Hand-over after a visit to a customer who builds his own garden robots.

He wants the rolling chassis for a robot lawn mower, run by an Arduino and much like a power wheelchair's base in size and sturdiness. There is no mowing deck yet. He'll add one later, of up to 15 kg with its own supply, and needs somewhere to hang it. We make one a year.

What it has to do:
- Mow and steer itself at 0.3 m/s. Under radio control, reach at least 2 m/s.
- Climb and hold a 15% lawn slope with the deck on.
- Run for one hour on a charge, at 24 V. He'll use his lead-acid wheelchair charger.
- Notice when it runs into something ahead at mowing speed, and stop gently. The middle of its front must stand a 450 N shove.
- Anyone must be able to stop it by hand at any speed. It must then hold, and not restart when released.
- When it's dead, one person pushes it home without tools.

Limits:
- It passes a 750 mm garden gate, is no longer than 1,000 mm, and stores under a bench with 500 mm clear.
- Two people lift it into a van: 45 kg at most, without the deck.
- It clears 50 mm turf edges.
- Damp grass, clippings and dust. He keeps it in a shed and doesn't run it in rain.

He repairs things himself. Whatever wears in the drives must be replaceable piece by piece on a home bench, and he'd like tyres that wheelchair dealers stock.

Price is middling: he'll pay for sound work, not for show.

Our shop cuts, folds, welds, turns, mills and prints. The usual trade suppliers cover casting, moulding, forging, extrusion, gear cutting, heat treatment, coating and circuit boards.

# The design

**What the lawn asks of it**

I plan for 40 kg of chassis and 15 kg of deck, 55 kg or 540 N. Taking rolling drag on turf as a tenth of the weight, a 15% slope needs 540 × (0.15 + 0.10) = 135 N. At mowing speed the robot carries 55 × 0.3² / 2 = 2.5 J into an obstacle. For shocks I take three times the static wheel load on the frame.

**Two driven wheels behind, two casters ahead**

Four fixed wheels would grip better but must scrub to turn. On this wheelbase, with friction of 0.6, that takes 540 × 0.6 × 0.236 = 76 N m, or 21 N m a side, and it tears the lawn. A single front caster would stand where the deck belongs. So the rear wheels steer by their difference in speed, and two casters trail.

The gearcase reaches 80 mm below the axle. A 200 mm drive wheel would leave it 20 mm off the ground. A 62-203 wheelchair tyre, 318 mm across, leaves 79 mm.

**Motors that lie forward**

A motor in line with the axle is 168 mm long, and two need 336 mm. Only 331 mm lies between the gearcases. Widening to the full gate would still leave a gap under 100 mm. Turned forward under the rails, the motors leave a channel of about 320 mm between them.

A worm makes the turn. A single-start worm would hold the slope by itself, but wastes about half the power. I use five starts on a bronze wheel of 40 teeth, then spur gears of 22 and 53 teeth: 8 × 2.41 = 19.3 to 1.

- Torque: 1.02 N m × 19.3 × 0.78 = 15 N m a wheel. The slope needs 135 × 0.159 / 2 = 10.7 N m. The peak is 35 N m.
- Speed: 3,000 rpm / 19.3 = 156 rpm, or 2.6 m/s.
- Holding: each 1 N m spring-applied brake gives 19 N m at its wheel. The slope asks for about 6 N m.
- Axle: a 420 N shock, 36 mm outside the outer bearing, puts 31 MPa in the 17 mm shaft; 250 N sideways at the tread adds 82 MPa.

A complete bought gearmotor would save many hours, but is often a sealed unit. I build the motor round a bought armature, magnets, brushes and brake. Four screws outside its shell release it from the gearbox, and the brushes sit under screw caps.

**Pushing it home**

The brake and gearing would drag a dead robot's wheels. The output gear therefore slides on its key. A red knob above the rear of each rail turns a crank that moves the gear 11.8 mm, where 10.5 mm clears the pinion. A spring of 21 to 33 N pushes it back, and pointed teeth help it find mesh.

**A frame in two halves**

Each side is a welded frame: a bent 32 × 2 mm steel rail, a 25 mm lower tube, and laser-cut plates between them. Three times one side's static load, 810 N, halfway along the 472 mm wheelbase gives 96 N m and 72 MPa in the rail. Two bent 25 mm braces join the sides with M6 bolts, so the frame comes apart. Sleeves welded through the braces keep the bolts from crushing them. Short box-section pads stand on legs over the rails.

The deck hangs from the front brace's apex bolt and a free sleeve in each arm. With deck and the tray's share tripled for shocks, an arm carries about 310 N at 222 mm. That is about 175 MPa across a bolt hole, ignoring its sleeve.

**A front that gives way**

A stiff contact strip with 5 mm of travel would meet 2.5 J with about 500 N. I give the front plate 40 mm on two sliding rods. Their springs rise from 32 to 97 N each and absorb 5.1 J. The plate rocks on rubber cushions, so a knock at one end can move one rod. A feeler holds the microswitch closed at rest; a knock or a broken lead opens it.

At 450 N in the middle, each upright carries 225 N. At its upper screw hole that is 225 × 160 / 384 = 94 MPa, and the crossbar sees about 60 MPa in shear. A 250 N knock at the plate's very end is harsher: the near upright takes 550 N and 230 MPa. Crossbar, uprights and rod barrels are S355.

**Batteries, stop button and leads**

Two 12 V, 9 Ah lead batteries stand side by side. Stacked, with lid and fuses, they would reach 509 mm and miss the bench. Twice the capacity would add 5 kg and use up the mass limit.

The motors have their own fused 24 V rail through a relay. A second rail feeds brakes, relay coil and logic through the stop button and a latch. Pressing the button cuts the motors and closes the brakes; only the keypad's on key starts it again. The Arduino sits on a carrier board, and the power bridges in an aluminium base that cools them.

Thick black leads carry motor and brake current, and white ones signals. Ties hold the left motor's long leads to the frame, off tyre and ground. The bumper leads have slack for the stroke.

**Making one**

Nothing justifies a mould. Plates are laser cut, sheet parts folded, shafts and bushes turned, gearcases milled with pockets open to the cutter, and motor ends turned and then milled. Spur teeth are hobbed and case hardened; the worm is cut, hardened and polished. The throated worm wheel comes from a gear cutter. Forks, rims, caps and housings are printed in PA12, with a metal collar in each fork's crown and brass inserts in the outer rims. Bearings, seals, tyres, switches and electrical units are bought.

**Building and reaching it**

Weld and coat the side frames. Build each motor on the bench, screw it into its gearbox by the worm, then hang the drive under its frame. Join the sides, add bumper carrier, casters and wheels, then tray and electrics. Batteries are connected last, and their terminals capped. Three screws from above free the controller's hood with the base still on the robot.

**Check against the brief**

- Size: met when it rolls straight. 650 mm wide over the axle ends, 872 mm long over the dome nuts, 419 mm high over the stop button. A caster swung outwards reaches 408 mm from the centre line, so the robot can't turn on the spot in the gate.
- Mass: met, at about 40 kg.
- Sturdiness: not shown for the printed forks and rims. Their stress and creep under three times the wheel load are to be worked out before release.
- Turf edges: partly missed. The body clears them, with the bumper's lower lip lowest at 67 mm. To climb a square 50 mm edge from rest, though, both casters together need a push of 270 × 87 / 50 = 470 N, and grip gives about 160 N. We must ask him whether a ramp at such edges, 50 / 0.15 = 333 mm long, will do.
- Speed: met, 2.6 m/s, which the Arduino caps at 2.2 m/s, a tenth above what he needs; mowing speed is set in software.
- Slope: torque and brakes suffice. Grip is to be tested, since with the deck only about half the weight is on the drive wheels and the climb needs friction near 0.5. Damp grass may not give that; if the wheels slip, weight must move back over them or their ribbed tyres give way to a coarser tread.
- One hour: to be tested. I estimate 70 W on level grass against some 130 Wh usable at that rate.
- Noticing obstacles: the plate is 650 mm wide, as the robot is over its axle ends; one of 544 mm would leave the outer 53 mm each side blind. Stopping distance is to be tested.
- 450 N shove: the uprights' 94 MPa is well under the 355 MPa at which S355 yields; welds and gussets are to be tested.
- Hand stop: provided by the circuit, to be tested at full speed.
- Pushing home: met without tools. Level turf takes a push of 540 × 0.10 = 54 N, and the 15% slope 135 N. With both knobs turned, no brake holds the wheels, and it can roll away. A label on the rail ahead of each knob says to turn both back before letting go, so that the spring-applied brakes hold it.
- Deck: three M6 points are there, and the brace bears 15 kg by the working, with 175 MPa against the 235 MPa of its S235; its gussets are to be tested. The deck must avoid the bumper rods, which come back to 325 mm ahead of the axle.
- Charging: partly missed. It is by clips on the battery terminals, without a fuse; whether his charger's current suits 9 Ah batteries is to be tested. Over 0.3 × 9 = 2.7 A, the usual limit, he needs a smaller charger. A fused socket must replace the clips. We must ask him which plug his charger has; the socket's place, fuse and leads are then to be worked out. The model doesn't have it, and its release waits for it. Bare terminals would let a dropped spanner short 24 V, so printed caps cover them and pull off for the clips.
- Repair: partly missed. Brushes, bearings, seals, brake and gears come off singly, but the worm is cut on the armature's shaft, so a worn worm or commutator needs a motor winder. The worm wheel is a special order. We therefore supply a finished spare rotor and a spare worm wheel with the robot; each fits either side. Tyres are wheelchair sizes.
- Damp and dust: partly missed. Gearboxes are sealed; the battery terminals under their caps and the gaps round the brush holders are not rainproof. To be tested. The logic board lies bare on the tray and the bumper's microswitch is an open type: the board must get a cover, and the switch a sealed replacement.
- Price: not costed. The shop-built motors are the largest risk.

Two limits remain. At 2.6 m/s the robot carries over 180 J, which would bend the bumper carrier. The Arduino caps it at 2.2 m/s, where 133 J would still bend the carrier, and brakes when the radio signal fails. This stays open: either the carrier gets an absorber sized for 133 J, or we ask him whether he'll put up with replacing it after a fast crash. After reversing, the casters point forward and leave the plate only 21 mm until they swing round. That absorbs 2.1 J, not 2.5 J, so for the first 300 mm forward, six times their trail, the Arduino holds it to 0.2 m/s, with 1.1 J.

design.py (build123d, millimetres) builds the pieces and their assembly, and ends with product, the parts list, where each made piece names the folder of its shop programs. Its other words: bodies: what moves as one, the first standing still; joins: how the copies of a body hold; joints: a tree, each at 0 in the pose drawn; stops: copies that meet at the end of a range; couples: gears, screws, belts and cables; followers: pushed along until they touch; rolls: how it runs on the floor; springs: their two ends; cables: drawn only; order: each copy with the way it comes from, and how far; show: about six seconds of the product at work; along: threaded on before the wire is fixed; yearly: how many are made in a year; spec: the ratings, loads, sizes and flows of such a product; drives: what moves each axis; tools: tool points with their payload. Part 1 of 4:

FILE: design.py
"""Home-built Arduino mower chassis on a rear-drive power wheelchair base. x: to its left, y: to the rear, z: up."""

import math
from bisect import bisect
from functools import cache
from itertools import accumulate

from build123d import *


# Turned outlines are lists of (diameter, z at which it ends).

# ---- Wheels
AXLE_Z, WHEEL_X = 159, 287
TYRE_W, BEAD_D, RIM_D, RIM_W, RIM_LIP = 62, 203, 218, 46, 4  # ETRTO 62-203
RIM_DISC, RIM_PCD, RIM_BOLTS = 5, 64, 5
INSERT_HOLE, INSERT_L = 8, 12.7  # M6 heat-set insert, 8.7 over its knurl
HUB_X, HUB_D, HUB_L = 268, 36, 38
HUB = [(HUB_D, 8), (80, 14), (HUB_D, HUB_L)]
SWIVEL_X, SWIVEL_Y, TRAIL = 258, -522, 50
CASTER_R, CASTER_W, CASTER_HUB_W = 100, 50, 44
CASTER_HUB = [(110, 4), (100, 40), (110, CASTER_HUB_W)]
CASTER_BORE = [(90, 5), (21.96, 12), (16, 32), (21.96, 39), (90, CASTER_HUB_W)]  # press seats for two 608
CASTER_SPAN, FORK_GAP, FORK_W = 20, 58, 70  # between the bearings, between the legs, over the bolt seats
SPACER_D, SPACER_WALL = 12, 1.9
FORK_TOP, CROWN = 223, 16
FORK_ROWS = [  # depth under the crown, front, back, half width, fullness: a round neck, a square brow over the tyre, the legs
    (0, -20, 20, 20, 2), (6, -20.5, 21, 20.5, 2), (13, -23, 30, 27, 2.8), (21, -26, 39, 34, 4.5), (30, -22, 46, 37, 5), (44, -11, 54, 38, 5),
    (72, 9, 63, 38, 6), (102, 26, 68, 38, 7), (122, 34, 67, 37.5, 7), (132, 39, 62, 37, 7), (138, 45, 56, 36, 7)]
HEAD_Z, HEAD_D, HEAD_L = 227, 38, 72
HEAD_BORE = [(27.98, 8), (24, 48), (27.98, 56), (30, HEAD_L)]  # press seats for two 6001
STEM_AF, STEM_HEAD = 24, 6
STEM = [(STEM_AF - 1, STEM_HEAD), (11.98, 78.5), (10, 96)]  # M10 at the top
STEM_COLLAR, COLLAR_BORE = [(16, CROWN), (40, CROWN + 3), (17, CROWN + HEAD_Z - FORK_TOP)], 12.1  # its spigot takes the nut's pull past the nylon crown

# ---- Frame
RAIL_D, TUBE_D, TUBE_WALL, RAIL_BEND, RAIL_X = 32, 25, 2, 200, 217
RAIL_PATH = [(SWIVEL_X, SWIVEL_Y, 256), (SWIVEL_X, -445, 284), (RAIL_X, -300, 305), (RAIL_X, -140, 344), (RAIL_X, -5, 312)]
RAIL_NOSE = 13  # the tube starts this far from the swivel axis
RAIL_BOLTS_Y, LOWER_BOLTS_Y = (-240, -192), (-262, -105)
PLATE_T, MOUNT_Z = 4, 211
LOWER_X, LOWER_Z, LOWER_Y = 237, MOUNT_Z + PLATE_T + TUBE_D / 2, (-312, 78)
MOUNT_X, MOUNT_Y = (168, 246), (-74, 76)
POST_Y, POST_W, WEB_Y = -302, 20, (-68, -12)
PAD_X, PAD_Y, PAD_TOP, PAD_W, PAD_H, LEG_X = (168, 230), -315, 387, 50, 20, 219
LEGS = [(PAD_Y - 19, 306), (PAD_Y + 19, 314)]  # y and foot of the front and the rear leg
DECK_Z, DECK_T, GUSSET_T = 283, 3, 5  # underside of tray and gussets, and their thicknesses
DECK_TOP = DECK_Z + DECK_T
GUSSET = [(252, -478), (212, -490), (184, -456), (170, -364), (236, -364)]
BRACE_Z, BRACE_BEND = DECK_Z - TUBE_D / 2, 75
VEE_Y, VEE_ANGLE, VEE_ARM, VEE_BOLTS = -246, 35, 269, (222, 248)  # apex, sweep, and lengths along an arm
VEE_SPARE = 180  # a free M6 sleeve in each arm: with the apex bolt, three points for a mowing deck
ARCH_Y, ARCH_X, ARCH_BOLTS_X = 62, (50, 150, 218), (180, 198)
BRACE_SLEEVE, SLEEVE_HOLE = (9.9, 1.65, TUBE_D), 10  # keeps a bolt from crushing the tube
BAR_Y, BAR_Z, BAR_L, BAR_W, BAR_T, BAR_BOLT_X = -437.5, 302, 450, 35, 8, 204
PILLAR, PILLAR_BORE = [(20, BAR_Z - DECK_Z - GUSSET_T)], 9

# ---- Gearbox. Its own frame: origin on the axle in the cover's joint, x to the rear, y up, z outward
CASE_X = 180
WORM_M, WORM_STARTS, WORM_TEETH, LEAD_ANGLE, WORM_CENTRES, WHEEL_FACE = 1.25, 5, 40, 26, 35, 12  # left-handed
SPUR_M, PINION_TEETH, GEAR_TEETH, BACKLASH, WORM_THINNING = 1.5, 22, 53, 0.12, 0.25
WORM_PITCH = math.pi * WORM_M / math.cos(math.radians(LEAD_ANGLE))
WORM_LEAD = WORM_STARTS * WORM_PITCH
WORM_D = WORM_STARTS * WORM_M / math.sin(math.radians(LEAD_ANGLE))
WORM_WHEEL_D = WORM_TEETH * WORM_PITCH / math.pi
WORM_FLANK = math.atan(math.tan(math.radians(20)) / math.cos(math.radians(LEAD_ANGLE)))
WORM_GAP = WORM_PITCH / 2 + WORM_THINNING - 2.5 * WORM_M * math.tan(WORM_FLANK)  # groove's width at the root
WORM_V, WORM_W = -7, 23  # the motor's axis, below the axle and outward of the joint
SPUR_CENTRES = SPUR_M * (PINION_TEETH + GEAR_TEETH) / 2
COUNTER = (-math.sqrt(SPUR_CENTRES**2 - (WORM_V - WORM_CENTRES) ** 2), WORM_V - WORM_CENTRES)
CASE_FRONT, CASE_TOP, CASE_DEEP, CASE_W, CASE_BOSS, CASE_BOSS_D, CASE_CORNER = -83, MOUNT_Z - AXLE_Z, 60, 72, 86, 46, 7
CASE_OUTLINE = [(CASE_FRONT, CASE_TOP), (CASE_FRONT, -80), (0, -80), (50, -37), (50, CASE_TOP)]
CASE_ROOM = [((0, 0), 44), ((-38, 32), 12), (COUNTER, 30.5)]  # circles round which the gear room is drawn
CASE_SCREWS, CASE_DOWELS = [(-76, 45), (43, 45), (43, -33), (-3, -73), (-76, -73)], [(-69, 31), (25, -50)]
CASE_MOUNTS, MOUNT_DOWELS = [(-66, 15), (-55, 8), (32, 10), (32, 31)], [(-60, 31), (32, 20.5)]  # x and z in the top face; a driver reaches the front screws inboard of the rail
AXLE_BORE, COUNTER_BORE, SEAL_BORE, LEAD_IN = 35.01, 26.01, 34.98, 0.5  # the outer rings of the 6003 and the 6000 slide in H7 seats; the seal is pressed
AXLE_SEAT, AXLE_LIP, SEAL_SEAT = 76, 29, 78.5  # bottom of the 6003's seat, bore of the lip, bottom of the seal's seat
M5_DEPTH, M6_DEPTH, FLANGE_TAP, DOWEL_DEPTH, DOWEL_FITS = 12, 14, 9.5, 9, (3.98, 4.02)  # no thread breaks into the gear room
COUNTER_SEAT, COUNTER_RELIEF = CASE_DEEP + 8, 21
COVER_T, COVER_BOSS, END_PLAY, GASKET_T, GASKET_GAP = 6, 14, 0.2, 0.5, 0.4
COVER_BOSSES = [((0, 0), 23), (COUNTER, 18)]
AXLE_START, AXLE_D = -10, 17
AXLE = [(17.01, 10), (22.5, 13), (19.96, 73), (17.01, 86), (16.97, 134), (12, 155)]  # M12 at the end
AXLE_KEYS = [(36.5, 20, 25, 6, 3.5), (116, AXLE_D, 25, 6, 3.5)]  # middle, shaft, length, width, depth; the wheel's key is a size over DIN 6885, as on wheelchair hubs
GEAR_W, GEAR_HUB, GEAR_L, GEAR_RECESS = AXLE_START + AXLE[1][1], 33, 43, 6
GEAR = [(32, GEAR_HUB), (SPUR_M * (GEAR_TEETH + 2), GEAR_L)]
GEAR_BORE = [(20, GEAR_L - GEAR_RECESS), (27, GEAR_L)]
GEAR_CONE = [(GEAR[0][0] / 2, GEAR_HUB - 0.9), (37.5, GEAR_HUB)]  # radius and z: on this shallow cone the crank pin bears with its tip, near the hub
POINT_DEPTH = 2  # of the grooves that point the teeth where gear and pinion slide into mesh
SPRING_SEAT, SEAT_BORE = [(28, 2), (22, 3)], 17.1
GEAR_SPRING = dict(wire=1.4, outer=25, active_coils=3, free_length=44, fitted_length=AXLE_START + AXLE[2][1] - GEAR_W - GEAR_BORE[0][1])  # 21 to 33 N: it turns a knob that is let go short of centre back into drive
SLEEVE = [(22, HUB_X - CASE_X - AXLE_SEAT)]
PINION_START = -8
PINION = [(10.01, 8), (11.98, 37), (20, 43), (SPUR_M * (PINION_TEETH + 2), 54.5), (14, 68), (10.01, 76)]
PINION_KEY = (25, 12, 20, 4, 2.5)
WORM_WHEEL_W, WORM_WHEEL_BORE = 5, 12
WORM_WHEEL = [(24, 12), (round(WORM_WHEEL_D + 3 * WORM_M, 1), 12 + WHEEL_FACE)]
KNOB_Y, KNOB_Z, KNOB_D, KNOB_H = -34, 340, 30, 23  # it turns clear of the welded rail
LABEL_Y, LABEL = -74, (34, 90, 0.2)  # on the rail's straight ahead of the knob: length, degrees round the rail, thickness
CRANK_Z, THROW, CRANK_REST, CRANK_SWING = 196, 8, 52, 143  # degrees from inboard, through the rear: it ends 15 past centre
CRANK, CRANK_BORE, CRANK_PIN_FIT = [(23.92, 9.8), (27.9, 14.8)], 8.03, 5.98  # the rod is sealed into the bore with retaining compound
CRANK_GROOVE = (24.5, 11, 13.6)  # O-ring 24 x 2 of 50 Shore, greased and squeezed only 12%, so that it drags little: diameter, from, to
CRANK_PIN_Z, CRANK_CROSS, KNOB_CROSS, ROD_D, ROD_L = 164, 6, 10, 8, 160

# ---- Motor. Its own frame: z from the worm's tip forward
WORM_TIP_Y, MOTOR_D, SHELL_BORE, WORM_L = -24, 82, 72, 27  # the shell carries the magnets' 1.4 mWb at 1.7 T
WORM_SHAFT = [(round(WORM_D + 2 * WORM_M, 2), WORM_L), (11, 36), (17.01, 68), (22, 74), (15, 86), (12.02, 173), (8.01, 181), (7.98, 220)]
WORM_BEARING, TAIL_BEARING, BRAKE_KEY = 58, 173, (191, 8, 8, 2, 1.2)
FLANGE_Z, FLANGE_L, FLANGE_T, LUG_R = 45.5, 27.5, 8, 6
SPIGOT_D, SPIGOT_L = 40, WORM_TIP_Y - CASE_FRONT - FLANGE_Z  # the bearing's seat reaches into it
FLANGE_GROOVE = (SPIGOT_D - 2.4, 4, 6)  # O-ring 37 x 1.5, squeezed 20%
FLANGE = [(SPIGOT_D - 0.04, SPIGOT_L), (108, SPIGOT_L + FLANGE_T), (SHELL_BORE - 0.06, FLANGE_L)]  # its disc is milled down to the lugs
FLANGE_BORE = [(29.98, 8.5), (28, WORM_BEARING - FLANGE_Z), (35.01, FLANGE_L)]  # seal, shoulder, bearing
FLANGE_SCREWS = [(14, 45), (-14, 45), (-14, -45), (14, -45)]  # outside the shell, so that the motor comes off whole
SHELL_Z, SHELL_L = FLANGE_Z + FLANGE[1][1], 82
MAGNET_Z, MAGNET_L, CORE_Z, CORE_L, CORE_D, CORE_BORE, COMMUTATOR_D = 82, 60, WORM_SHAFT[4][1], 52, 54, 12, 28
MAGNET_ARC, CAGE_PLAY, PEG_ANGLE, PEG, PEG_HOLE = 130, 0.2, 14, (3, 3), (3.3, 4)  # diameter and length of the cage's pegs and their holes
BELL_Z, BELL_L, TIE_R, BRUSH_Z, HOLDER_D = SHELL_Z + SHELL_L - 4, 38, 32, 163, 16
HOLDER_BORE = HOLDER_D + 0.1  # room for the glue
HOLDER_END, BRUSH_CAP, BRUSH = 45, (14, 3.4), (7, 11)  # its outer end from the axis; diameter and height of its screw cap; the brush's section
COLLAR_R, COLLAR, COLLAR_POCKET = 32, (22, 17, 3.2), (22.2, 17.2, 3.2)  # the holder's collar sets the brush's depth and squares it
WIRE_WAYS, WIRE_WAY_W = [(15, 34.5, 8), (15, 26, 12)], 10  # a channel under the brake and a window onto each holder: from radius, to radius, depth
CAP_DEPTH, WAVE_WASHER = 13, (17.8, 21.6, 0.3, 1.2)  # of the M4 threads; bore, outside, sheet and working height
BELL = [(SHELL_BORE - 0.06, 4), (MOTOR_D, 9), (72.6, BELL_L)]
BELL_BORE = [(54, 27), (22.01, TAIL_BEARING + 7 + WAVE_WASHER[3] - BELL_Z), (15, BELL_L)]  # the 608 slides in its seat
BRAKE_Z, BRAKE_D, BRAKE_L, BRAKE_PCD, ENCODER_T = BELL_Z + BELL_L, 56, 32, 48, 4
BRAKE_SCREWS, CAP_SCREWS, WIRE_R = (0, 120, 240), (60, 300), 31.5  # degrees round the motor; where the brush wires pass
CAP_Z, CAP_D, CAP_L, CAP_WALL, BLISTER, CAP_LEADS = BELL_Z + BELL[1][1], 78, 73, 2.5, 43, (42, 61.5)
MOTOR_LEAD_D, SIGNAL_LEAD_D, SIGNAL_HOLE = 7, 4.5, 8

# ---- Bumper
# From 0.35 m/s, with a deck, the robot stops within 32 mm of the stroke, and the springs alone take 5.1 J, more than it has; going forward the casters trail and are clear
BUMPER_Y, BUMPER_W, BUMPER_T, STROKE = -695, 650, 2, 40  # as wide as the robot over its axle ends
BUMPER_PATH = [(-672, 187), (-690, 187), (-690, 168), (BUMPER_Y + BUMPER_T / 2, 160), (BUMPER_Y + BUMPER_T / 2, 77), (-702, 68)]
ROD_X, ROD_Z, SLOT_X, ODD_SCREW = 96, 128, 146, (137, 88)
BUMPER_ROD_Y, BARREL_Y, BARREL_D, BARREL_L = -705, -500, 22, 122
BUMPER_ROD, ROD_THREADS = [(8, 32), (10, 219), (8, 340)], (30, 13)  # M8 at both ends
PIVOT_BUSH, PIVOT_BORE, PIVOT_HOLE = [(12, 8), (22, 10)], 8.2, 12.6
CUSHION_T, CUSHION_GAP = 5, 4
BARREL_BORE = [(17.5, BARREL_L - 12), (17, BARREL_L - 2), (9, BARREL_L)]  # the rear bush slides past the front seat and the upright's weld to its own seat
FRONT_BUSH, BUSH_BORES = [(20, 2), (17.55, 14)], (10.1, 8.1)
WASHER_Y = BUMPER_ROD_Y + BUMPER_ROD[1][1]
BUMPER_SPRING = dict(wire=1.8, outer=16, active_coils=23, free_length=116, fitted_length=96.4)  # 32 to 97 N; at rest well over the drag of the greased bushes
REAR_BUSH = [(11.5, BUMPER_SPRING["fitted_length"] - STROKE), (17.06, BUMPER_SPRING["fitted_length"] - STROKE + 8)]
UPRIGHT_Y, UPRIGHT_T, UPRIGHT_W, UPRIGHT_BOLTS_Z, UPRIGHT_TIES_Z = BAR_Y - BAR_W / 2, 12, 22, (288, 272), (205, 235)
CROSS_STRIP, SHEET_T, SHEET_CORNER = (216, 34), 2, 3
SHELF_Z, TONGUE_W, SWITCH_X, SWITCH_Y, SWITCH_LIFT = 147, 36, -4, -612, 8
SHELF_PATH = [(BUMPER_Y + BUMPER_T + SHEET_T / 2, 114), (BUMPER_Y + BUMPER_T + SHEET_T / 2, SHELF_Z - SHEET_T / 2), (SWITCH_Y + 12, SHELF_Z - SHEET_T / 2)]
SWITCH_HOLES, SWITCH_HINGE, SWITCH_T, SWITCH_SWING, SWITCH_HELD = [(-11.1, 5.15), (11.1, -5.15)], (-11.5, 8.2), 10.3, 6.8, 6  # V3 microswitch
FEELER_X, FEELER_Y, FEELER_Z, FEELER_D, FEELER_LEG, FEELER_BEND, FEELER_THREAD = 22, SWITCH_Y - 17.6, 160, 6, 46, 9, 22

# ---- Tray and electrics
TRAY = [(-138, -400), (20, -400), (20, -200), (75, -200), (75, -34), (64, -34), (45, 78), (-45, 78), (-64, -34), (-75, -34), (-75, -218), (-138, -218)]
TRAY_VEE_X, TRAY_ARCH_X = (0, -100), 25
BATTERY_W, BATTERY_L, BATTERY_H, BATTERY_Y, PLY, LID_T = 65, 151, 94, -190, 9, 6  # the usual 12 V block of 7 to 9 Ah
BOX_W, CHEEK_Y, TAB_L, STRAP_Y = 150, (-182, -72), 50, -135
BATTERY_X, BATTERY_Z = BATTERY_W / 2 + 0.3, DECK_TOP + PLY
LID_Z = BATTERY_Z + BATTERY_H
FLOOR_SCREWS, FUSE_Y, FUSE_SCREWS_X = [(-40, -160), (40, -70)], -90, 28
TERMINAL_X, TERMINAL_Y, TERMINAL_H, LINK_W, LINK_T, LUG_L = 22, BATTERY_L - 14, 3, 12, 2, 21  # M5 terminals
BLOCK_X, BLOCK_W, BLOCK_D, BLOCK_H, BLOCK_SCREWS_X = -10, 50, 35, 58, 12
BLOCK_Y = BATTERY_Y - 0.5 - BLOCK_D / 2
RELAY_BOX_X, RELAY_BOX_Y, RELAY_BOX = -20, -251, (70, 46, 52)
RELAY_BOX_EARS, RELAY_X, RELAY_LUG = [(25, -32), (-25, 32)], -36, 20
RECEIVER, RECEIVER_X, RECEIVER_Z = (32, 18, 46), -24, DECK_TOP + RELAY_BOX[2] - 2
LOGIC_X, LOGIC_Y, LOGIC, LOGIC_HOLES, STANDOFF_L, BOARD_T = -24, -336, (68, 60), (61, 53), 8, 1.6
LOGIC_PLUGS = {"signals": (-9, -23), "bumper": (17, -23), "left encoder": (17, 23.5), "receiver": (1, 23.5), "right encoder": (-15, 23.5)}
LOGIC_TOP = DECK_TOP + STANDOFF_L + BOARD_T
STRIP_X, STRIP_Y = 48, -432
STOP_X, STOP_Y, STOP_Z, STOP_W, STOP_T = -10, 16, 392, 56, 3  # the head is the robot's highest point, with a palm's room all round
STOP_WALL_Y = BATTERY_Y + BATTERY_L + 0.5 + STOP_T / 2
STOP_PATH = [(STOP_Y + 18, DECK_TOP + STOP_T / 2), (STOP_WALL_Y, DECK_TOP + STOP_T / 2), (STOP_WALL_Y, STOP_Z - STOP_T / 2), (STOP_Y + 18, STOP_Z - STOP_T / 2)]
STOP_SCREWS, STOP_TABS, STOP_PANEL = [(STOP_X + s * 18, -20) for s in (-1, 1)], (8.8, 13.3), 2  # the button's nut is drawn for a panel of this thickness

# ---- Controller. Its own frame: origin under the nose, x along it, z out of its top
CONTROL_X, CONTROL_Y, CONTROL_Z, TILT = -100, -365, 294, 23
CONTROL_L, CONTROL_W, BASE_H, BASE_WALL, BASE_FLOOR, NOSE_R, TAIL_R = 180, 72, 20, 3, 2, 24, 12
HOOD_ROWS = [(0, 15, 16), (3, 23, 21), (9, 30, 25), (24, 36, 28), (90, 36, 29), (150, 36, 28), (168, 36, 25), (176, 33, 20), (CONTROL_L, 27, 14)]  # x, half width, height
STICK_X, STICK_D, KEYPAD_X, KEYPAD = 42, 38, 116, (80, 42)
HOOD_SCREWS, HOOD_BOSS_R, HOOD_SEAT, HOOD_TAP = [(8, 0), (169, 29), (169, -29)], 6, 3, 8.5  # sunk in from above, so that the hood comes off on the robot
DRIVER_X, DRIVER, DRIVER_HOLES, DRIVER_Z = 81, (126, 64), (76, 57), 10
DRIVER_PLUGS = {"supply": (38.5, 0), "left motor": (46.5, -19.4), "right motor": (46.5, 19.4), "signals": (-58.5, 11), "keypad": (-58.5, -13),
                "left brake": (-28, -27.5), "right brake": (-28, 27.5), "stop loop": (-49, -27.5)}
SINK, STAND_SCREWS, THERMAL_T, THERMAL_GAP = (38, 48), (26, 30), 1.5, 1.2  # under the driver's middle
# The leads lie in sleeves in the joint of base and hood, so that no plug passes a hole: y and diameter of each notch
TAIL_NOTCHES, NOSE_NOTCH, GROMMET_L, BUNDLE_D = {"left motor": (-17, 10), "right motor": (17, 10), "supply": (0, 12)}, (14, SIGNAL_HOLE), 6, 9.5
STAND_W, STAND_RUN, STAND_FEET_Y = 60, 130, (-390, -230)

# ---- Ties that keep the left motor's two long leads off the ground and the tyre
BRACE_TIE_RUN, LOWER_TIE_Y, BAY_TIE_Z = 135, -90, UPRIGHT_TIES_Z[1]  # along the front brace's left arm, on the left lower tube, on the right upright
BRACE_LEADS = [(SIGNAL_LEAD_D, 81), (SIGNAL_LEAD_D, 99), (MOTOR_LEAD_D, 270)]  # diameter, and degrees round the tube from its rear over its top
LOWER_LEAD = (SIGNAL_LEAD_D, 90)

CENTRE_DEPTH = 2
THREAD_PITCH = {2.5: 0.45, 3: 0.5, 4: 0.7, 5: 0.8, 6: 1, 8: 1.25, 10: 1.5, 12: 1.75}
UP, DOWN, FRONT, REAR = (0, 0, 1), (0, 0, -1), (0, -1, 0), (0, 1, 0)
BASE = (Align.CENTER, Align.CENTER, Align.MIN)
TOP = (Align.CENTER, Align.CENTER, Align.MAX)
CUT = Mode.SUBTRACT


# ======== Helpers
def place(x, y, z, axis=UP, x_dir=None):
    """A place whose z points along axis."""
    return Plane((x, y, z), x_dir or (UP if axis[0] else (1, 0, 0)), axis).location


def polar(r, degrees):
    return r * math.cos(math.radians(degrees)), r * math.sin(math.radians(degrees))


def grid(x, y, size):
    return [(x + a * size[0] / 2, y + b * size[1] / 2) for a in (-1, 1) for b in (-1, 1)]


def outline(steps, edge=0.5, inside=False):
    """The (radius, z) corners of a turned outline, with its outer corners chamfered."""
    way, points, start = -1 if inside else 1, [], 0
    for k, (d, end) in enumerate(steps):
        drops = [way * (d - steps[i][0]) / 2 if 0 <= i < len(steps) else 9 for i in (k - 1, k + 1)]
        a, b = (min(edge, drop * 0.4, (end - start) * 0.3) if drop > 0.2 else 0 for drop in drops)
        points += [(d / 2 - way * a, start)] * bool(a) + [(d / 2, start + a), (d / 2, end - b)] + [(d / 2 - way * b, end)] * bool(b)
        start = end
    return points


def turned(steps, bore=None, edge=0.5):
    """A solid of revolution about z. bore: one diameter, or steps."""
    length = steps[-1][1]
    inner = outline(bore if isinstance(bore, list) else [(bore, length)], edge, True) if bore else [(0, 0), (0, length)]
    with BuildPart() as piece:
        with BuildSketch(Plane.XZ):
            Polygon(*inner[::-1], *outline(steps, edge), align=None)
        revolve(axis=Axis.Z)
    return piece.part


@cache
def tapped(d, depth):
    """The room of a blind tapped hole under z = 0."""
    with BuildPart() as room:
        Cylinder(d / 2, depth, align=TOP)
        Cylinder((d - THREAD_PITCH[d]) / 2, depth + 2 * THREAD_PITCH[d], align=TOP)
    return room.part


def bore_with_lead_in(d, depth):
    """The room of a bore under z = 0."""
    with BuildPart() as room:
        Cylinder(d / 2, depth, align=TOP)
        Cone(d / 2, d / 2 + LEAD_IN, LEAD_IN, align=TOP)
    return room.part


def centre_holes(length):
    """The rooms for the lathe's and the grinder's centres in both ends of a shaft."""
    with BuildPart() as rooms:
        with Locations(place(0, 0, 0), place(0, 0, length, DOWN)):
            Cone(CENTRE_DEPTH * math.tan(math.radians(30)), 0, CENTRE_DEPTH, align=BASE)
    return rooms.part


def keyseat(z, d, length, width, depth):
    """The room of a round-ended key on the +x side of a shaft."""
    with BuildPart() as room:
        with BuildSketch(Plane((d / 2 - depth, 0, z), UP, (1, 0, 0))):
            SlotOverall(length, width)
        extrude(amount=width)
    return room.part


def groove_room(d, start, end):
    """The room of an outside groove of that diameter."""
    with BuildPart() as room:
        with BuildSketch(Plane.XY.offset(start)):
            Circle(d)
            Circle(d / 2, mode=CUT)
        extrude(amount=end - start)
    return room.part


def belted(circles):
    """The outline of a belt round circles that are listed anticlockwise."""
    spans = []
    for (a, ra), (b, rb) in zip(circles, circles[1:] + circles[:1]):
        turn = math.degrees(math.atan2(b[1] - a[1], b[0] - a[0]) - math.acos((ra - rb) / math.dist(a, b)))
        spans.append((Vector(a) + Vector(polar(ra, turn)), Vector(b) + Vector(polar(rb, turn))))
    with BuildSketch() as sketch:
        with BuildLine():
            for (a, b), (c, _) in zip(spans, spans[1:] + spans[:1]):
                Line(a, b)
                TangentArc(b, c, tangent=b - a)
        make_face()
    return sketch.sketch


def tube(points, d, wall, radius):
    """Tube bent through the corner points; solid if wall is 0."""
    with BuildPart() as piece:
        with BuildLine() as path:
            FilletPolyline(points, radius=radius)
        with BuildSketch(Plane(points[0], z_dir=Vector(points[1]) - Vector(points[0]))):
            Circle(d / 2)
            if wall:
                Circle(d / 2 - wall, mode=CUT)
        sweep(path=path.wire())
    return piece.part


def folded(path, t, width):
    """Sheet folded along x, centred on x = 0; path: (y, z) corners of its middle line; the inner radius is t."""
    ways = [(Vector(b) - Vector(a)).normalized() for a, b in zip(path, path[1:])]
    normals = [Vector(-w.Y, w.X) for w in ways]
    mitres = [normals[0], *((a + b) / (1 + a.dot(b)) for a, b in zip(normals, normals[1:])), normals[-1]]
    with BuildPart() as piece:
        with BuildSketch(Plane.YZ) as sketch:
            Polygon(*[Vector(p) - m * t / 2 for p, m in zip(path, mitres)], *[Vector(p) + m * t / 2 for p, m in zip(path, mitres)][::-1], align=None)
            for p, m, a, b in zip(path[1:], mitres[1:], ways, ways[1:]):
                inward = m * math.copysign(t / 2, a.cross(b).Z)
                fillet(sketch.vertices().sort_by_distance(Vector(p) + inward)[0], t)
                fillet(sketch.vertices().sort_by_distance(Vector(p) - inward)[0], 2 * t)
        extrude(amount=width / 2, both=True)
        fillet([piece.edges().sort_by_distance((s * width / 2, *end))[0] for s in (1, -1) for end in (path[0], path[-1])], SHEET_CORNER)
    return piece.part


def from_origin(path, origin):
    return [tuple(a - b for a, b in zip(p, origin)) for p in path]


def teeth(module, count, tip=1):
    """An involute wheel's section, with a tooth on +x. tip: in modules above the pitch circle."""
    r, pressure = module * count / 2, math.radians(20)
    base, radii = r * math.cos(pressure), [r + module * k for k in (-1.25, -0.7, -0.1, 0.5, tip)]
    involute = lambda a: math.tan(a) - a
    half = [math.degrees(math.pi / 2 / count - BACKLASH / 2 / r + involute(pressure) - involute(math.acos(min(base / q, 1)))) for q in radii]
    with BuildSketch() as sketch:
        with BuildLine():
            for k in range(count):
                a, step = 360 * k / count, 360 / count
                Spline([polar(q, a - h) for q, h in zip(radii, half)])
                ThreePointArc(polar(radii[-1], a - half[-1]), polar(radii[-1], a), polar(radii[-1], a + half[-1]))
                Spline([polar(q, a + h) for q, h in zip(radii, half)][::-1])
                Line(polar(radii[0], a + half[0]), polar(radii[0], a + step - half[0]))
        make_face()
    return sketch.sketch


def oval(x, y0, y1, z0, z1, n, mid):
    """A section across x: y0 to y1 wide at height mid, z0 to z1 high. n: 2 is an ellipse, 6 nearly square."""
    y, half, edges = (y0 + y1) / 2, (y1 - y0) / 2, []
    for high in (z1 - mid, z0 - mid):
        if abs(high) < 1e-6:
            edges.append(Edge.make_line((x, y1, mid), (x, y0, mid)))
            continue
        turns = [k * math.pi / 400 for k in range(401)]
        rise = [abs(math.sin(t)) ** (2 / n) if 0 < k < 400 else 0 for k, t in enumerate(turns)]
        fine = [Vector(x, y + half * math.copysign(abs(math.cos(t)) ** (2 / n), math.cos(t)), mid + high * r) for t, r in zip(turns, rise)]
        run = [0, *accumulate((b - a).length for a, b in zip(fine, fine[1:]))]
        spots = [(bisect(run, s := run[-1] * k / 16) - 1, s) for k in range(1, 16)]
        points = [fine[0], *(fine[i] + (fine[i + 1] - fine[i]) * ((s - run[i]) / (run[i + 1] - run[i])) for i, s in spots), fine[-1]]
        ways = [Vector(0, 0, way * high).normalized() * (run[-1] / 16) for way in (1, -1)]
        edges.append(Edge.make_spline(points, ways, parameters=list(range(17)), scale=False))
    return Wire(edges)


def sculpted(rows, at=Plane.XY, count=24):
    """A smooth solid through rows of oval(), lofted at even steps along curves that never overshoot them."""
    steps = [math.hypot(b[0] - a[0], max(abs(v - u) for u, v in zip(a[1:5], b[1:5]))) for a, b in zip(rows, rows[1:])]
    rates = [[(v - u) / h for u, v in zip(a, b)] for a, b, h in zip(rows, rows[1:], steps)]
    slopes = [rates[0], *([2 * p * q / (p + q) if p * q > 0 else 0 for p, q in zip(a, b)] for a, b in zip(rates, rates[1:])), rates[-1]]
    sections = []
    for i in range(count):
        s, k = i * sum(steps) / (count - 1), 0
        while k < len(steps) - 1 and s > steps[k]:
            s, k = s - steps[k], k + 1
        t, h = s / steps[k], steps[k]
        row = [(1 + 2 * t) * (1 - t) ** 2 * a + t * (1 - t) ** 2 * h * p + t * t * (3 - 2 * t) * b + t * t * (t - 1) * h * q for a, b, p, q in zip(rows[k], rows[k + 1], slopes[k], slopes[k + 1])]
        sections.append(at * oval(*row))
    return Solid.make_loft(sections)


def rail_z(y):
    """Height of the rail's axis on its two rear straights."""
    a, b = RAIL_PATH[2:4] if y < RAIL_PATH[3][1] else RAIL_PATH[3:5]
    return a[2] + (b[2] - a[2]) * (y - a[1]) / (b[1] - a[1])


def rail_corners():
    """The left rail's path from its own origin on the swivel axis."""
    points = [Vector(p) for p in from_origin(RAIL_PATH, RAIL_PATH[0])]
    return [points[1].normalized() * RAIL_NOSE, *points[1:]]


def rail_saddle(plane, t):
    """What the left rail takes from a plate of thickness t that stands on plane."""
    rail = tube(RAIL_PATH, RAIL_D, 0, RAIL_BEND).solid()
    cuts = [(plane.offset(h), rail & Face.make_rect(300, 300, plane.offset(h))) for h in (0, t)]
    return [level.to_local_coords(face) for level, cut in cuts for face in cut.faces()]


def on_vee(side, run):
    """(x, y) at run along an arm of the front brace."""
    x, y = polar(run, -VEE_ANGLE)
    return side * x, VEE_Y + y


VEE_TRAY_BOLTS = [(0, VEE_Y - BRACE_BEND * (1 / math.cos(math.radians(VEE_ANGLE)) - 1)), (TRAY_VEE_X[1], VEE_Y + TRAY_VEE_X[1] * math.tan(math.radians(VEE_ANGLE)))]
VEE_HOLES = [on_vee(s, run) for s in (1, -1) for run in VEE_BOLTS] + VEE_TRAY_BOLTS + [on_vee(s, VEE_SPARE) for s in (1, -1)]
VEE_PATH = [(x, y - VEE_Y, 0) for x, y in (on_vee(-1, VEE_ARM), on_vee(1, 0), on_vee(1, VEE_ARM))]
ARCH_PATH = [(s * x, 0, 0 if x == ARCH_X[0] else LOWER_Z - BRACE_Z) for s in (-1, 1) for x in ARCH_X[::s]]
ARCH_HOLES = [(s * x, ARCH_Y, BRACE_Z if x == TRAY_ARCH_X else LOWER_Z) for s in (1, -1) for x in (*ARCH_BOLTS_X, TRAY_ARCH_X)]
CONTROL = Plane((CONTROL_X, CONTROL_Y, CONTROL_Z), (0, *polar(1, TILT)), (0, *polar(1, TILT + 90)))


def stand_path():
    """(y, z) corners of the controller's stand."""
    level, under = DECK_TOP + SHEET_T / 2, lambda u: CONTROL.from_local_coords((u, 0, -SHEET_T / 2))
    low, high = under((level - under(0).Z) / math.sin(math.radians(TILT))), under(STAND_RUN)
    return [(STAND_FEET_Y[0] - 8, level), (low.Y, level), (high.Y, high.Z), (high.Y, level), (STAND_FEET_Y[1] + 8, level)]


# ======== Side frames
def make_left_rail():
    x0, y0, z0 = RAIL_PATH[0]
    with BuildPart() as rail:
        add(tube(rail_corners(), RAIL_D, TUBE_WALL, RAIL_BEND))
        Cylinder(HEAD_D / 2, 2 * HEAD_L, mode=CUT)  # coped round the head tube
        with Locations(*[place(RAIL_X - x0, y - y0, rail_z(y) - z0, (1, 0, 0)) for y in RAIL_BOLTS_Y]):
            Cylinder(2.75, 2 * RAIL_D, mode=CUT)
        with Locations((RAIL_X - x0, KNOB_Y - y0, rail_z(KNOB_Y) - z0)):
            Cylinder(4.5, 2 * RAIL_D, mode=CUT)  # guides the freewheel rod
    return rail.part


def make_right_rail():
    with BuildPart() as rail:
        add(make_left_rail().mirror(Plane.YZ))
    return rail.part


def make_head_tube():
    with BuildPart() as head:
        add(turned([(HEAD_D, HEAD_L)], HEAD_BORE))
    return head.part


def make_lower_tube():
    with BuildPart() as lower:
        with BuildSketch():
            Circle(TUBE_D / 2)
            Circle(TUBE_D / 2 - TUBE_WALL, mode=CUT)
        extrude(amount=LOWER_Y[1] - LOWER_Y[0])
        with Locations(*[place(0, 0, y - LOWER_Y[0], (1, 0, 0)) for y in LOWER_BOLTS_Y]):
            Cylinder(2.75, 2 * TUBE_D, mode=CUT)
    return lower.part


def make_motor_plate():
    """Origin over the axle, on the rail's line"""
    with BuildPart() as plate:
        with BuildSketch():
            with Locations((sum(MOUNT_X) / 2 - RAIL_X, sum(MOUNT_Y) / 2)):
                RectangleRounded(MOUNT_X[1] - MOUNT_X[0], MOUNT_Y[1] - MOUNT_Y[0], 6)
            with Locations(*[(CASE_X + w - RAIL_X, u) for u, w in CASE_MOUNTS], *[(x - RAIL_X, ARCH_Y) for x in ARCH_BOLTS_X]):
                Circle(3.3, mode=CUT)
            front, rear = [(CASE_X + w - RAIL_X, u) for u, w in MOUNT_DOWELS]  # a hole and a slot set the wheel's toe
            with Locations(front):
                Circle(2.1, mode=CUT)
            with Locations(rear):
                SlotOverall(6, 4.2, rotation=90, mode=CUT)
            with Locations((0, KNOB_Y)):  # the ends of this arc stop the crank pin
                Circle(5.5, mode=CUT)
            SlotArc(CenterArc((0, KNOB_Y), THROW, 180 - CRANK_REST - 1.5, 3 - CRANK_SWING, mode=Mode.PRIVATE), 6.5, mode=CUT)
        extrude(amount=PLATE_T)
    return plate.part


def make_front_post():
    """Origin on the lower tube's axis."""
    top = (RAIL_X + 4 - LOWER_X, rail_z(POST_Y) - 8 - LOWER_Z)
    saddle = rail_saddle(Plane((LOWER_X, POST_Y + PLATE_T / 2, LOWER_Z), (1, 0, 0), FRONT), PLATE_T)
    with BuildPart() as post:
        with BuildSketch():
            Polygon((-POST_W / 2 - 1, 0), (POST_W / 2 - 1, 0), (top[0] + POST_W / 2, top[1]), (top[0] - POST_W / 2, top[1]), align=None)
            Circle(TUBE_D / 2, mode=CUT)
            add(saddle, mode=CUT)
        extrude(amount=PLATE_T)
    return post.part


def make_rear_web():
    """Origin on top of the lower tube, over the axle."""
    foot = LOWER_Z + TUBE_D / 2
    with BuildPart() as web:
        with BuildSketch() as sketch:
            Polygon(*[(y, 0) for y in WEB_Y], *[(y, rail_z(y) + 3 - foot) for y in WEB_Y[::-1]], align=None)
            fillet(sketch.vertices().sort_by(Axis.Y)[2:], 3)
        extrude(amount=PLATE_T)
    return web.part


def make_gusset():
    """Origin under the crossbar's bolt."""
    origin = (BAR_BOLT_X, BAR_Y)
    saddle = rail_saddle(Plane((*origin, DECK_Z), (1, 0, 0), UP), GUSSET_T)
    with BuildPart() as gusset:
        with BuildSketch() as sketch:
            Polygon(*from_origin(GUSSET, origin), align=None)
            fillet(sketch.vertices().sort_by(Axis.X)[:3], 10)
            add(saddle, mode=CUT)
            Circle(4.5, mode=CUT)
            with Locations(*from_origin([on_vee(1, run) for run in VEE_BOLTS], origin)):
                Circle(3.3, mode=CUT)
        extrude(amount=GUSSET_T)
    return gusset.part


def seat_leg(y, foot):
    """Origin under the seat pad."""
    saddle = rail_saddle(Plane((LEG_X, y + PLATE_T / 2, PAD_TOP - PAD_H), (1, 0, 0), FRONT), PLATE_T)
    with BuildPart() as leg:
        with BuildSketch():
            Rectangle(POST_W, PAD_TOP - PAD_H - foot, align=(Align.CENTER, Align.MAX))
            add(saddle, mode=CUT)
        extrude(amount=PLATE_T)
    return leg.part


def make_front_leg():
    return seat_leg(*LEGS[0])


def make_rear_leg():
    return seat_leg(*LEGS[1])


def make_seat_pad():
    with BuildPart() as pad:
        with BuildSketch():
            RectangleRounded(PAD_H, PAD_W, 3)
            RectangleRounded(PAD_H - 2 * TUBE_WALL, PAD_W - 2 * TUBE_WALL, 1, mode=CUT)
        extrude(amount=PAD_X[1] - PAD_X[0])
    return pad.part


def make_front_brace():
    with BuildPart() as brace:
        add(tube(VEE_PATH, TUBE_D, TUBE_WALL, BRACE_BEND))
        with Locations(*from_origin(VEE_HOLES, (0, VEE_Y))):
            Cylinder(SLEEVE_HOLE / 2, 2 * TUBE_D, mode=CUT)
    return brace.part


def make_rear_brace():
    with BuildPart() as brace:
        add(tube(ARCH_PATH, TUBE_D, TUBE_WALL, BRACE_BEND))
        with Locations(*from_origin(ARCH_HOLES, (0, ARCH_Y, BRACE_Z))):
            Cylinder(SLEEVE_HOLE / 2, 2 * TUBE_D, mode=CUT)
    return brace.part


def make_brace_sleeve():
    return spacer(*BRACE_SLEEVE)


BAR_TAPS, BAR_TAP_DEPTH = [(STRIP_X + x, STRIP_Y - BAR_Y) for x in (-8, 8)], 5  # M2.5


def make_crossbar():
    with BuildPart() as bar:
        with BuildSketch():
            RectangleRounded(BAR_L, BAR_W, 3)
            with GridLocations(2 * BAR_BOLT_X, 1, 2, 1):
                Circle(4.5, mode=CUT)
        extrude(amount=BAR_T)
        with Locations(*[(x, y, BAR_T) for x, y in BAR_TAPS]):
            add(tapped(2.5, BAR_TAP_DEPTH), mode=CUT)
    return bar.part


def make_pillar():
    with BuildPart() as pillar:
        add(turned(PILLAR, PILLAR_BORE))
    return pillar.part


# ======== Casters
def make_fork():
    """Origin on top of the crown; the axle trails toward +y."""
    drop = FORK_TOP - CASTER_R
    axle = place(0, TRAIL, -drop, (1, 0, 0))
    body = sculpted([(z, front, back, -half, half, n, 0) for z, front, back, half, n in FORK_ROWS], Plane((0, 0, 0), DOWN, (1, 0, 0)), 36)
    with BuildPart() as room:
        with Locations(axle):
            Cylinder(CASTER_R + 7, FORK_GAP)
        fillet(room.edges().filter_by(GeomType.CIRCLE), 22)
    with BuildPart() as fork:
        add(body)
        add(room.part, mode=CUT)
        with Locations(axle):
            Cylinder(4.2, 2 * FORK_W, mode=CUT)
            with Locations((0, 0, FORK_W / 2 + 5), (0, 0, -FORK_W / 2 - 5)):
                Cylinder(10, 10, mode=CUT)  # seats of bolt and nut
        Cylinder(STEM_COLLAR[0][0] / 2 + 0.1, 80, mode=CUT)
        with BuildSketch(Plane.XY.offset(-CROWN)):
            RegularPolygon(STEM_AF / 2 + 0.2, 6, major_radius=False)  # holds the stem's head
        extrude(amount=-40, mode=CUT)
    return fork.part


def make_stem():
    with BuildPart() as stem:
        add(turned(STEM, edge=0.8))
        with BuildSketch():
            RegularPolygon(STEM_AF / 2, 6, major_radius=False)
        extrude(amount=STEM_HEAD)
    return stem.part


def make_stem_collar():
    with BuildPart() as collar:
        add(turned(STEM_COLLAR, COLLAR_BORE))
    return collar.part


def spacer(d, wall, length):
    with BuildPart() as sleeve:
        add(turned([(d, length)], d - 2 * wall, 0.3))
    return sleeve.part


STEM_SPACER = (16, 1.9, HEAD_BORE[1][1] - HEAD_BORE[0][1])
INNER_SPACER = (SPACER_D, SPACER_WALL, CASTER_SPAN)
OUTER_SPACER = (SPACER_D, SPACER_WALL, (FORK_GAP - CASTER_SPAN) / 2 - 7)
WHEEL_SPACER = (15, 1.45, WORM_WHEEL_W)


def make_stem_spacer():
    return spacer(*STEM_SPACER)


def make_inner_spacer():
    return spacer(*INNER_SPACER)


def make_outer_spacer():
    return spacer(*OUTER_SPACER)


def make_caster_hub():
    with BuildPart() as hub:
        add(turned(CASTER_HUB, CASTER_BORE, 0.8))
    return hub.part


def make_caster_tyre():
    bead, flange = CASTER_HUB[1][0] / 2 - 1.5, CASTER_HUB[0][0] / 2  # stretched 3% over the hub
    between = CASTER_HUB[1][1] - CASTER_HUB[0][1]
    with BuildPart() as tyre:
        with BuildSketch(Plane.XZ):
            with Locations(((CASTER_R + bead) / 2, 0)):
                RectangleRounded(CASTER_R - bead, CASTER_W, 23)
            with Locations((bead + 6, 0)):
                Rectangle(12, between)
            with Locations(*[(flange - 10, s * between) for s in (1, -1)]):
                Rectangle(20.4, between, mode=CUT)
        revolve(axis=Axis.Z)
    return tyre.part


# ======== Drive wheels
def make_drive_tyre():
    middle, between, bead = AXLE_Z - TYRE_W / 2, RIM_W - 2 * RIM_LIP, BEAD_D / 2 - 1  # stretched 1% over the rim
    with BuildPart() as tyre:
        with BuildSketch(Plane.XZ):
            with Locations((middle, 0)):
                Circle(TYRE_W / 2)
                for turn in (-48, -30, -11, 11, 30, 48):  # ribbed tread
                    with Locations(polar(TYRE_W / 2, turn)):
                        Rectangle(3, 1.6, rotation=turn, mode=CUT)
            with Locations((bead + 7, 0)):
                Rectangle(14, between)
            with Locations((bead - 10, 0), *[(RIM_D / 2 - 9.7, s * between) for s in (1, -1)]):
                Rectangle(20, between, mode=CUT)
        revolve(axis=Axis.Z)
    return tyre.part


def make_outer_rim():
    """Origin in the tyre's middle plane."""
    seat, lip, face = BEAD_D / 2, RIM_W / 2 - RIM_LIP, RIM_W / 2
    wall, eye = seat - 4, HUB_D / 2 + 0.2
    with BuildPart() as rim:
        with BuildSketch(Plane.XZ):
            with BuildLine():
                Polyline((wall, 11), (wall, 0), (seat, 0), (seat, lip), (RIM_D / 2, lip), (RIM_D / 2, face - 1.5), (RIM_D / 2 - 1.5, face), (seat, face), (wall - 3, 15))
                ThreePointArc((wall - 3, 15), (60, 20), (eye + 4, face))
                Polyline((eye + 4, face), (eye, face - 3), (eye, 0), (eye + 4, 0), (eye + 4, face - 4))
                ThreePointArc((eye + 4, face - 4), (60, 16), (wall, 11))
            make_face()
        revolve(axis=Axis.Z)
        with BuildPart(mode=Mode.PRIVATE) as spoke:  # shows as a low ridge, and is a rib behind the disc
            with BuildSketch(Plane.XZ):
                Polygon((eye + 3, 0), (wall - 5, 0), (wall - 5, 6), (wall + 1, 6), (wall + 1, 18), (60, 22.5), (eye + 3, face - 1), align=None)
            extrude(amount=6, both=True)
        with PolarLocations(0, RIM_BOLTS):
            add(spoke.part)
        with PolarLocations(RIM_PCD / 2, RIM_BOLTS):
            Cylinder(INSERT_HOLE, 17, align=BASE)
            Cylinder(INSERT_HOLE / 2, INSERT_L + 1.3, align=BASE, mode=CUT)
    return rim.part


def make_inner_rim():
    seat, lip, face = BEAD_D / 2, RIM_W / 2 - RIM_LIP, RIM_W / 2
    wall, eye = seat - 4, HUB_D / 2 + 0.2
    with BuildPart() as rim:
        with BuildSketch(Plane.XZ):
            Polygon((eye, 0), (eye, -RIM_DISC), (wall - 5, -RIM_DISC), (wall, -10), (wall, -face), (RIM_D / 2, -face), (RIM_D / 2, -lip), (seat, -lip), (seat, 0),
                    (wall - 0.3, 0), (wall - 0.3, 3), (wall - 1.3, 4), (wall - 3.5, 4), (wall - 3.5, 0), align=None)
        revolve(axis=Axis.Z)
        with PolarLocations(RIM_PCD / 2, RIM_BOLTS):
            Cylinder(3.3, 20, mode=CUT)
    return rim.part


def hub_keyway(width, reach, length):
    with BuildPart() as room:
        Box(reach, width, length, align=(Align.MIN, Align.CENTER, Align.MIN))
    return room.part


HUB_KEYWAY, GEAR_KEYWAY, WHEEL_KEYWAY = (6, 11.3), (6.1, 12.8), (4, 7.8)  # width and reach from the axis, DIN 6885


def make_wheel_hub():
    with BuildPart() as hub:
        add(turned(HUB, AXLE_D))
        add(hub_keyway(*HUB_KEYWAY, HUB_L), mode=CUT)
        with PolarLocations(RIM_PCD / 2, RIM_BOLTS):
            Cylinder(3.3, 2 * HUB_L, mode=CUT)
    return hub.part


# ======== Gearbox
def case_sketch():
    with BuildSketch() as sketch:
        Polygon(*CASE_OUTLINE, align=None)
        fillet(sketch.vertices(), CASE_CORNER)
    return sketch.sketch


CRANK_SEAT = [(28, 5.2), (24, 16)]  # diameter and depth under the top face
MOTOR_SEAT = [(SPIGOT_D, SPIGOT_L + 0.5), (22, 30)]  # diameter and depth behind the front face


def make_left_gearcase():
    with BuildPart() as case:
        extrude(case_sketch(), amount=CASE_W)
        Cylinder(CASE_BOSS_D / 2, CASE_BOSS, align=BASE)
        extrude(belted(CASE_ROOM), amount=CASE_DEEP, dir=UP, mode=CUT)
        Cylinder(AXLE_LIP / 2, CASE_BOSS, align=BASE, mode=CUT)
        with Locations(place(0, 0, CASE_DEEP, DOWN)):
            add(bore_with_lead_in(AXLE_BORE, AXLE_SEAT - CASE_DEEP), mode=CUT)
        with Locations((0, 0, CASE_BOSS)):
            add(bore_with_lead_in(SEAL_BORE, CASE_BOSS - SEAL_SEAT), mode=CUT)
        with Locations(place(*COUNTER, CASE_DEEP, DOWN)):
            add(bore_with_lead_in(COUNTER_BORE, COUNTER_SEAT - CASE_DEEP), mode=CUT)
            Hole(COUNTER_RELIEF / 2, COUNTER_SEAT + 1 - CASE_DEEP)  # clears the inner ring
        with Locations(*[place(u, v, 0, DOWN) for u, v in CASE_SCREWS]):
            add(tapped(5, M5_DEPTH), mode=CUT)
        with Locations(*CASE_DOWELS):
            Cylinder(DOWEL_FITS[0] / 2, DOWEL_DEPTH, align=BASE, mode=CUT)
        with Locations(place(CASE_FRONT, WORM_V, WORM_W, (-1, 0, 0))):
            for d, depth in MOTOR_SEAT:
                add(bore_with_lead_in(d, depth), mode=CUT)
            with Locations(*FLANGE_SCREWS):
                add(tapped(5, FLANGE_TAP), mode=CUT)
        with Locations(place(KNOB_Y, CASE_TOP, RAIL_X - CASE_X, REAR)):
            for d, depth in CRANK_SEAT:
                add(bore_with_lead_in(d, depth), mode=CUT)
        with Locations(*[place(u, CASE_TOP, w, REAR) for u, w in CASE_MOUNTS]):
            add(tapped(6, M6_DEPTH), mode=CUT)
        with Locations(*[place(u, CASE_TOP, w, REAR) for u, w in MOUNT_DOWELS]):
            Cylinder(DOWEL_FITS[0] / 2, DOWEL_DEPTH, align=TOP, mode=CUT)
    return case.part


def make_right_gearcase():
    with BuildPart() as case:
        add(make_left_gearcase().mirror(Plane.YZ))
    return case.part


COVER_SEATS = [((0, 0), AXLE_BORE, 10 + END_PLAY - GASKET_GAP, AXLE_LIP), (COUNTER, COUNTER_BORE, 8 + END_PLAY - GASKET_GAP, COUNTER_RELIEF)]  # place, bore, depth, relief under the inner ring


def make_left_cover():
    with BuildPart() as cover:
        extrude(case_sketch(), amount=COVER_T, dir=DOWN)
        extrude(belted(COVER_BOSSES), amount=COVER_BOSS, dir=DOWN)
        for at, d, depth, relief in COVER_SEATS:
            with Locations(at):
                add(bore_with_lead_in(d, depth), mode=CUT)
                Cylinder(relief / 2, depth + 1, align=TOP, mode=CUT)
        with Locations(*CASE_SCREWS):
            Cylinder(2.75, COVER_T, align=TOP, mode=CUT)
        with Locations(*CASE_DOWELS):
            Cylinder(DOWEL_FITS[1] / 2, COVER_T, align=TOP, mode=CUT)
    return cover.part


def make_right_cover():
    with BuildPart() as cover:
        add(make_left_cover().mirror(Plane.YZ))
    return cover.part


def make_cover_gasket():
    with BuildPart() as gasket:
        with BuildSketch():
            add(case_sketch())
            add(belted(CASE_ROOM), mode=CUT)
            for d, holes in ((5.5, CASE_SCREWS), (4.5, CASE_DOWELS)):
                with Locations(*holes):
                    Circle(d / 2, mode=CUT)
        extrude(amount=GASKET_T, dir=UP)
    return gasket.part


def make_axle():
    with BuildPart() as axle:
        add(turned(AXLE))
        add(centre_holes(AXLE[-1][1]), mode=CUT)
        for seat in AXLE_KEYS:
            add(keyseat(*seat), mode=CUT)
    return axle.part


def tooth_points(count):
    """The rooms of the 90 degree grooves that point a spur wheel's teeth under z = 0, one along each gap."""
    high = POINT_DEPTH + 0.1
    with BuildPart() as groove:
        with BuildSketch(Plane.YZ):
            Polygon((0, 0), (high, high), (-high, high), align=None)
        extrude(amount=3 * SPUR_M)
        Cone(0, high, high, align=BASE)
    return [at * Pos(0, 0, -POINT_DEPTH) * groove.part for at in PolarLocations(SPUR_M * (count / 2 - 1), count, 180 / count).local_locations]

def make_output_gear():
    with BuildPart() as gear:
        add(turned(GEAR, GEAR_BORE))
        with BuildSketch(Plane.XZ):
            Polygon(*GEAR_CONE, (GEAR_CONE[0][0], GEAR_HUB), align=None)
        revolve(axis=Axis.Z)
        extrude(teeth(SPUR_M, GEAR_TEETH, tip=1.1), amount=GEAR_L, dir=UP, mode=Mode.INTERSECT)
        add([place(0, 0, GEAR_HUB, DOWN) * room for room in tooth_points(GEAR_TEETH)], mode=CUT)
        add(hub_keyway(*GEAR_KEYWAY, GEAR_L), mode=CUT)  # slides on the feather key
    return gear.part


def make_spring_seat():
    with BuildPart() as seat:
        add(turned(SPRING_SEAT, SEAT_BORE, 0.3))
    return seat.part


def make_seal_sleeve():
    with BuildPart() as sleeve:
        add(turned(SLEEVE, AXLE_D))
    return sleeve.part


def coil(spring):
    with BuildPart() as piece:
        Cylinder(spring["outer"] / 2, spring["fitted_length"], align=BASE)
        Cylinder(spring["outer"] / 2 - spring["wire"], spring["fitted_length"], align=BASE, mode=CUT)
    return piece.part


def make_gear_spring():
    return coil(GEAR_SPRING)


def make_pinion_shaft():
    with BuildPart() as shaft:
        add(turned(PINION))
        extrude(teeth(SPUR_M, PINION_TEETH, tip=1.1), amount=PINION[-1][1], dir=UP, mode=Mode.INTERSECT)
        add([Pos(0, 0, PINION[3][1]) * room for room in tooth_points(PINION_TEETH)], mode=CUT)
        add(keyseat(*PINION_KEY), mode=CUT)
        add(centre_holes(PINION[-1][1]), mode=CUT)
    return shaft.part


def wheel_flank(side, r, z, root):
    """The point at radius r on one side of a gap of the worm wheel, z from its middle plane: as far as the worm's thread sweeps there."""
    pitch = WORM_WHEEL_D / 2

    def swept(x):
        depth = WORM_CENTRES - x
        thread = WORM_PITCH / 4 - (math.hypot(depth, z) - WORM_D / 2) * math.tan(WORM_FLANK) - side * WORM_LEAD * math.atan2(z, depth) / math.tau
        return thread / pitch + abs(math.acos(x / r) - math.sqrt(r * r - x * x) / pitch)

    return Vector(polar(r, side * math.degrees(max(swept(r - (r - root) * k / 100) for k in range(101)))))


def make_worm_wheel():
    """Throated, so that it bears on the worm along lines, with 170 MPa at the rated torque. It has a tooth on +x."""
    (_, hub_l), (outside, length) = WORM_WHEEL
    middle = hub_l + WHEEL_FACE / 2
    with BuildPart() as gap:
        for z in [k * (WHEEL_FACE + 0.4) / 6 for k in range(-3, 4)]:
            root = WORM_CENTRES - math.sqrt((WORM_D / 2 + 1.25 * WORM_M) ** 2 - z * z)
            low, high = ([wheel_flank(side, root + (outside / 2 + 0.1 - root) * part, z, root) for part in (0, 0.07, 0.27, 0.6, 1)] for side in (-1, 1))
            with BuildSketch(Plane.XY.offset(middle + z)):
                with BuildLine():
                    add([Edge.make_spline(flank, parameters=list(range(5))) for flank in (low, high)])
                    Line(low[0], high[0])
                    Line(low[-1], high[-1])
                make_face()
        loft()
    with BuildPart() as wheel:
        add(turned(WORM_WHEEL, WORM_WHEEL_BORE))
        add(hub_keyway(*WHEEL_KEYWAY, length), mode=CUT)
        with Locations((0, 0, middle)):
            Torus(WORM_CENTRES, WORM_CENTRES - WORM_WHEEL_D / 2 - WORM_M, mode=CUT)
        with PolarLocations(0, WORM_TEETH, 180 / WORM_TEETH):
            add(gap.part, mode=CUT)
    return wheel.part


def make_wheel_spacer():
    return spacer(*WHEEL_SPACER)


def make_crank():
    with BuildPart() as crank:
        add(turned(CRANK, CRANK_BORE))
        add(groove_room(*CRANK_GROOVE), mode=CUT)
        with Locations((THROW, 0)):
            Cylinder(CRANK_PIN_FIT / 2, 40, mode=CUT)
        with Locations(place(0, 0, CRANK_CROSS, REAR)):
            Cylinder(1.5, 40, mode=CUT)
    return crank.part


ROD_CROSSES = (CRANK_CROSS, KNOB_Z + KNOB_CROSS - CRANK_Z)


def make_freewheel_rod():
    with BuildPart() as rod:
        add(turned([(ROD_D, ROD_L)]))
        with Locations(*[place(0, 0, z, REAR) for z in ROD_CROSSES]):
            Cylinder(1.5, 40, mode=CUT)
    return rod.part


def make_knob():
    with BuildPart() as knob:
        Cylinder(KNOB_D / 2, KNOB_H, align=BASE)
        fillet(knob.edges().group_by(Axis.Z)[-1], 4)
        chamfer(knob.edges().group_by(Axis.Z)[0], 4)
        with PolarLocations(KNOB_D / 2 + 1.7, 10):
            Cylinder(2.5, 2 * KNOB_H + 1, mode=CUT)  # flutes for the fingers
        Cylinder(4.1, CRANK_Z + ROD_L - KNOB_Z + 0.5, align=BASE, mode=CUT)
        with Locations(place(0, 0, KNOB_CROSS, REAR)):
            Cylinder(1.5, 40, mode=CUT)
    return knob.part


def make_release_label():
    """Bent round the rail; its arc starts at +x."""
    length, arc, t = LABEL
    r = RAIL_D / 2
    with BuildPart() as label:
        with BuildSketch(Plane.XZ):
            Polygon((r, -length / 2), (r + t, -length / 2), (r + t, length / 2), (r, length / 2), align=None)
        revolve(axis=Axis.Z, revolution_arc=arc)
    return label.part


# ======== Motor
CLIP_GROOVE = (16.2, WORM_BEARING - 1.1, WORM_BEARING)  # DIN 471 17: diameter, from, to
BORE_GROOVE = (37, WORM_BEARING + 10 - FLANGE_Z, WORM_BEARING + 11.6 - FLANGE_Z)  # DIN 472 35
TIE_BOLTS, PEG_AT = [(TIE_R, 0), (-TIE_R, 0)], polar(TIE_R, PEG_ANGLE)


def make_worm_shaft():
    """The worm is cut on the motor's shaft"""
    root, tip = WORM_D / 2 - 1.25 * WORM_M, WORM_D / 2 + WORM_M + 0.2
    wide = WORM_GAP / 2 + (tip - root) * math.tan(WORM_FLANK)
    with BuildPart() as groove:
        with BuildLine():
            Helix(WORM_LEAD, WORM_LEAD, root, lefthand=True)
        with BuildSketch(Plane.XZ):
            Polygon((root, -WORM_GAP / 2), (tip, -wide), (tip, wide), (root, WORM_GAP / 2), align=None)
        sweep(is_frenet=True)
    with BuildPart() as worm:
        add(turned(WORM_SHAFT[:2]))
        for start in range(WORM_STARTS):
            for turn in (-0.3, 0.7):
                add(groove.part.moved(Pos(0, 0, turn * WORM_LEAD) * Rot(0, 0, 360 * (start / WORM_STARTS - turn))), mode=CUT)
    with BuildPart() as shaft:
        add(turned([(WORM_SHAFT[1][0], WORM_SHAFT[1][1] - WORM_L - 4), *[(d, z - WORM_L - 4) for d, z in WORM_SHAFT[2:]]]).moved(Pos(0, 0, WORM_L + 4)))
        add(worm.part)
        add(groove_room(*CLIP_GROOVE), mode=CUT)
        add(keyseat(*BRAKE_KEY), mode=CUT)
        add(centre_holes(WORM_SHAFT[-1][1]), mode=CUT)
    return shaft.part


def flange_sketch():
    shell, lugs = ((0, 0), MOTOR_D / 2), [(at, LUG_R) for at in FLANGE_SCREWS]
    return belted([shell, *lugs[:2], shell, *lugs[2:]])


def make_motor_flange():
    with BuildPart() as flange:
        add(turned(FLANGE, FLANGE_BORE))
        extrude(flange_sketch(), amount=FLANGE_L, dir=UP, mode=Mode.INTERSECT)
        add(groove_room(*FLANGE_GROOVE), mode=CUT)
        with Locations((0, 0, BORE_GROOVE[1])):
            Cylinder(BORE_GROOVE[0] / 2, BORE_GROOVE[2] - BORE_GROOVE[1], align=BASE, mode=CUT)
        for d, holes in ((5.5, FLANGE_SCREWS), (4, TIE_BOLTS)):
            with Locations(*holes):
                Cylinder(d / 2, FLANGE_L, align=BASE, mode=CUT)
        with Locations((*PEG_AT, FLANGE_L)):
            Cylinder(PEG_HOLE[0] / 2, PEG_HOLE[1], align=TOP, mode=CUT)
    return flange.part


def make_motor_shell():
    with BuildPart() as shell:
        add(turned([(MOTOR_D, SHELL_L)], SHELL_BORE))
    return shell.part
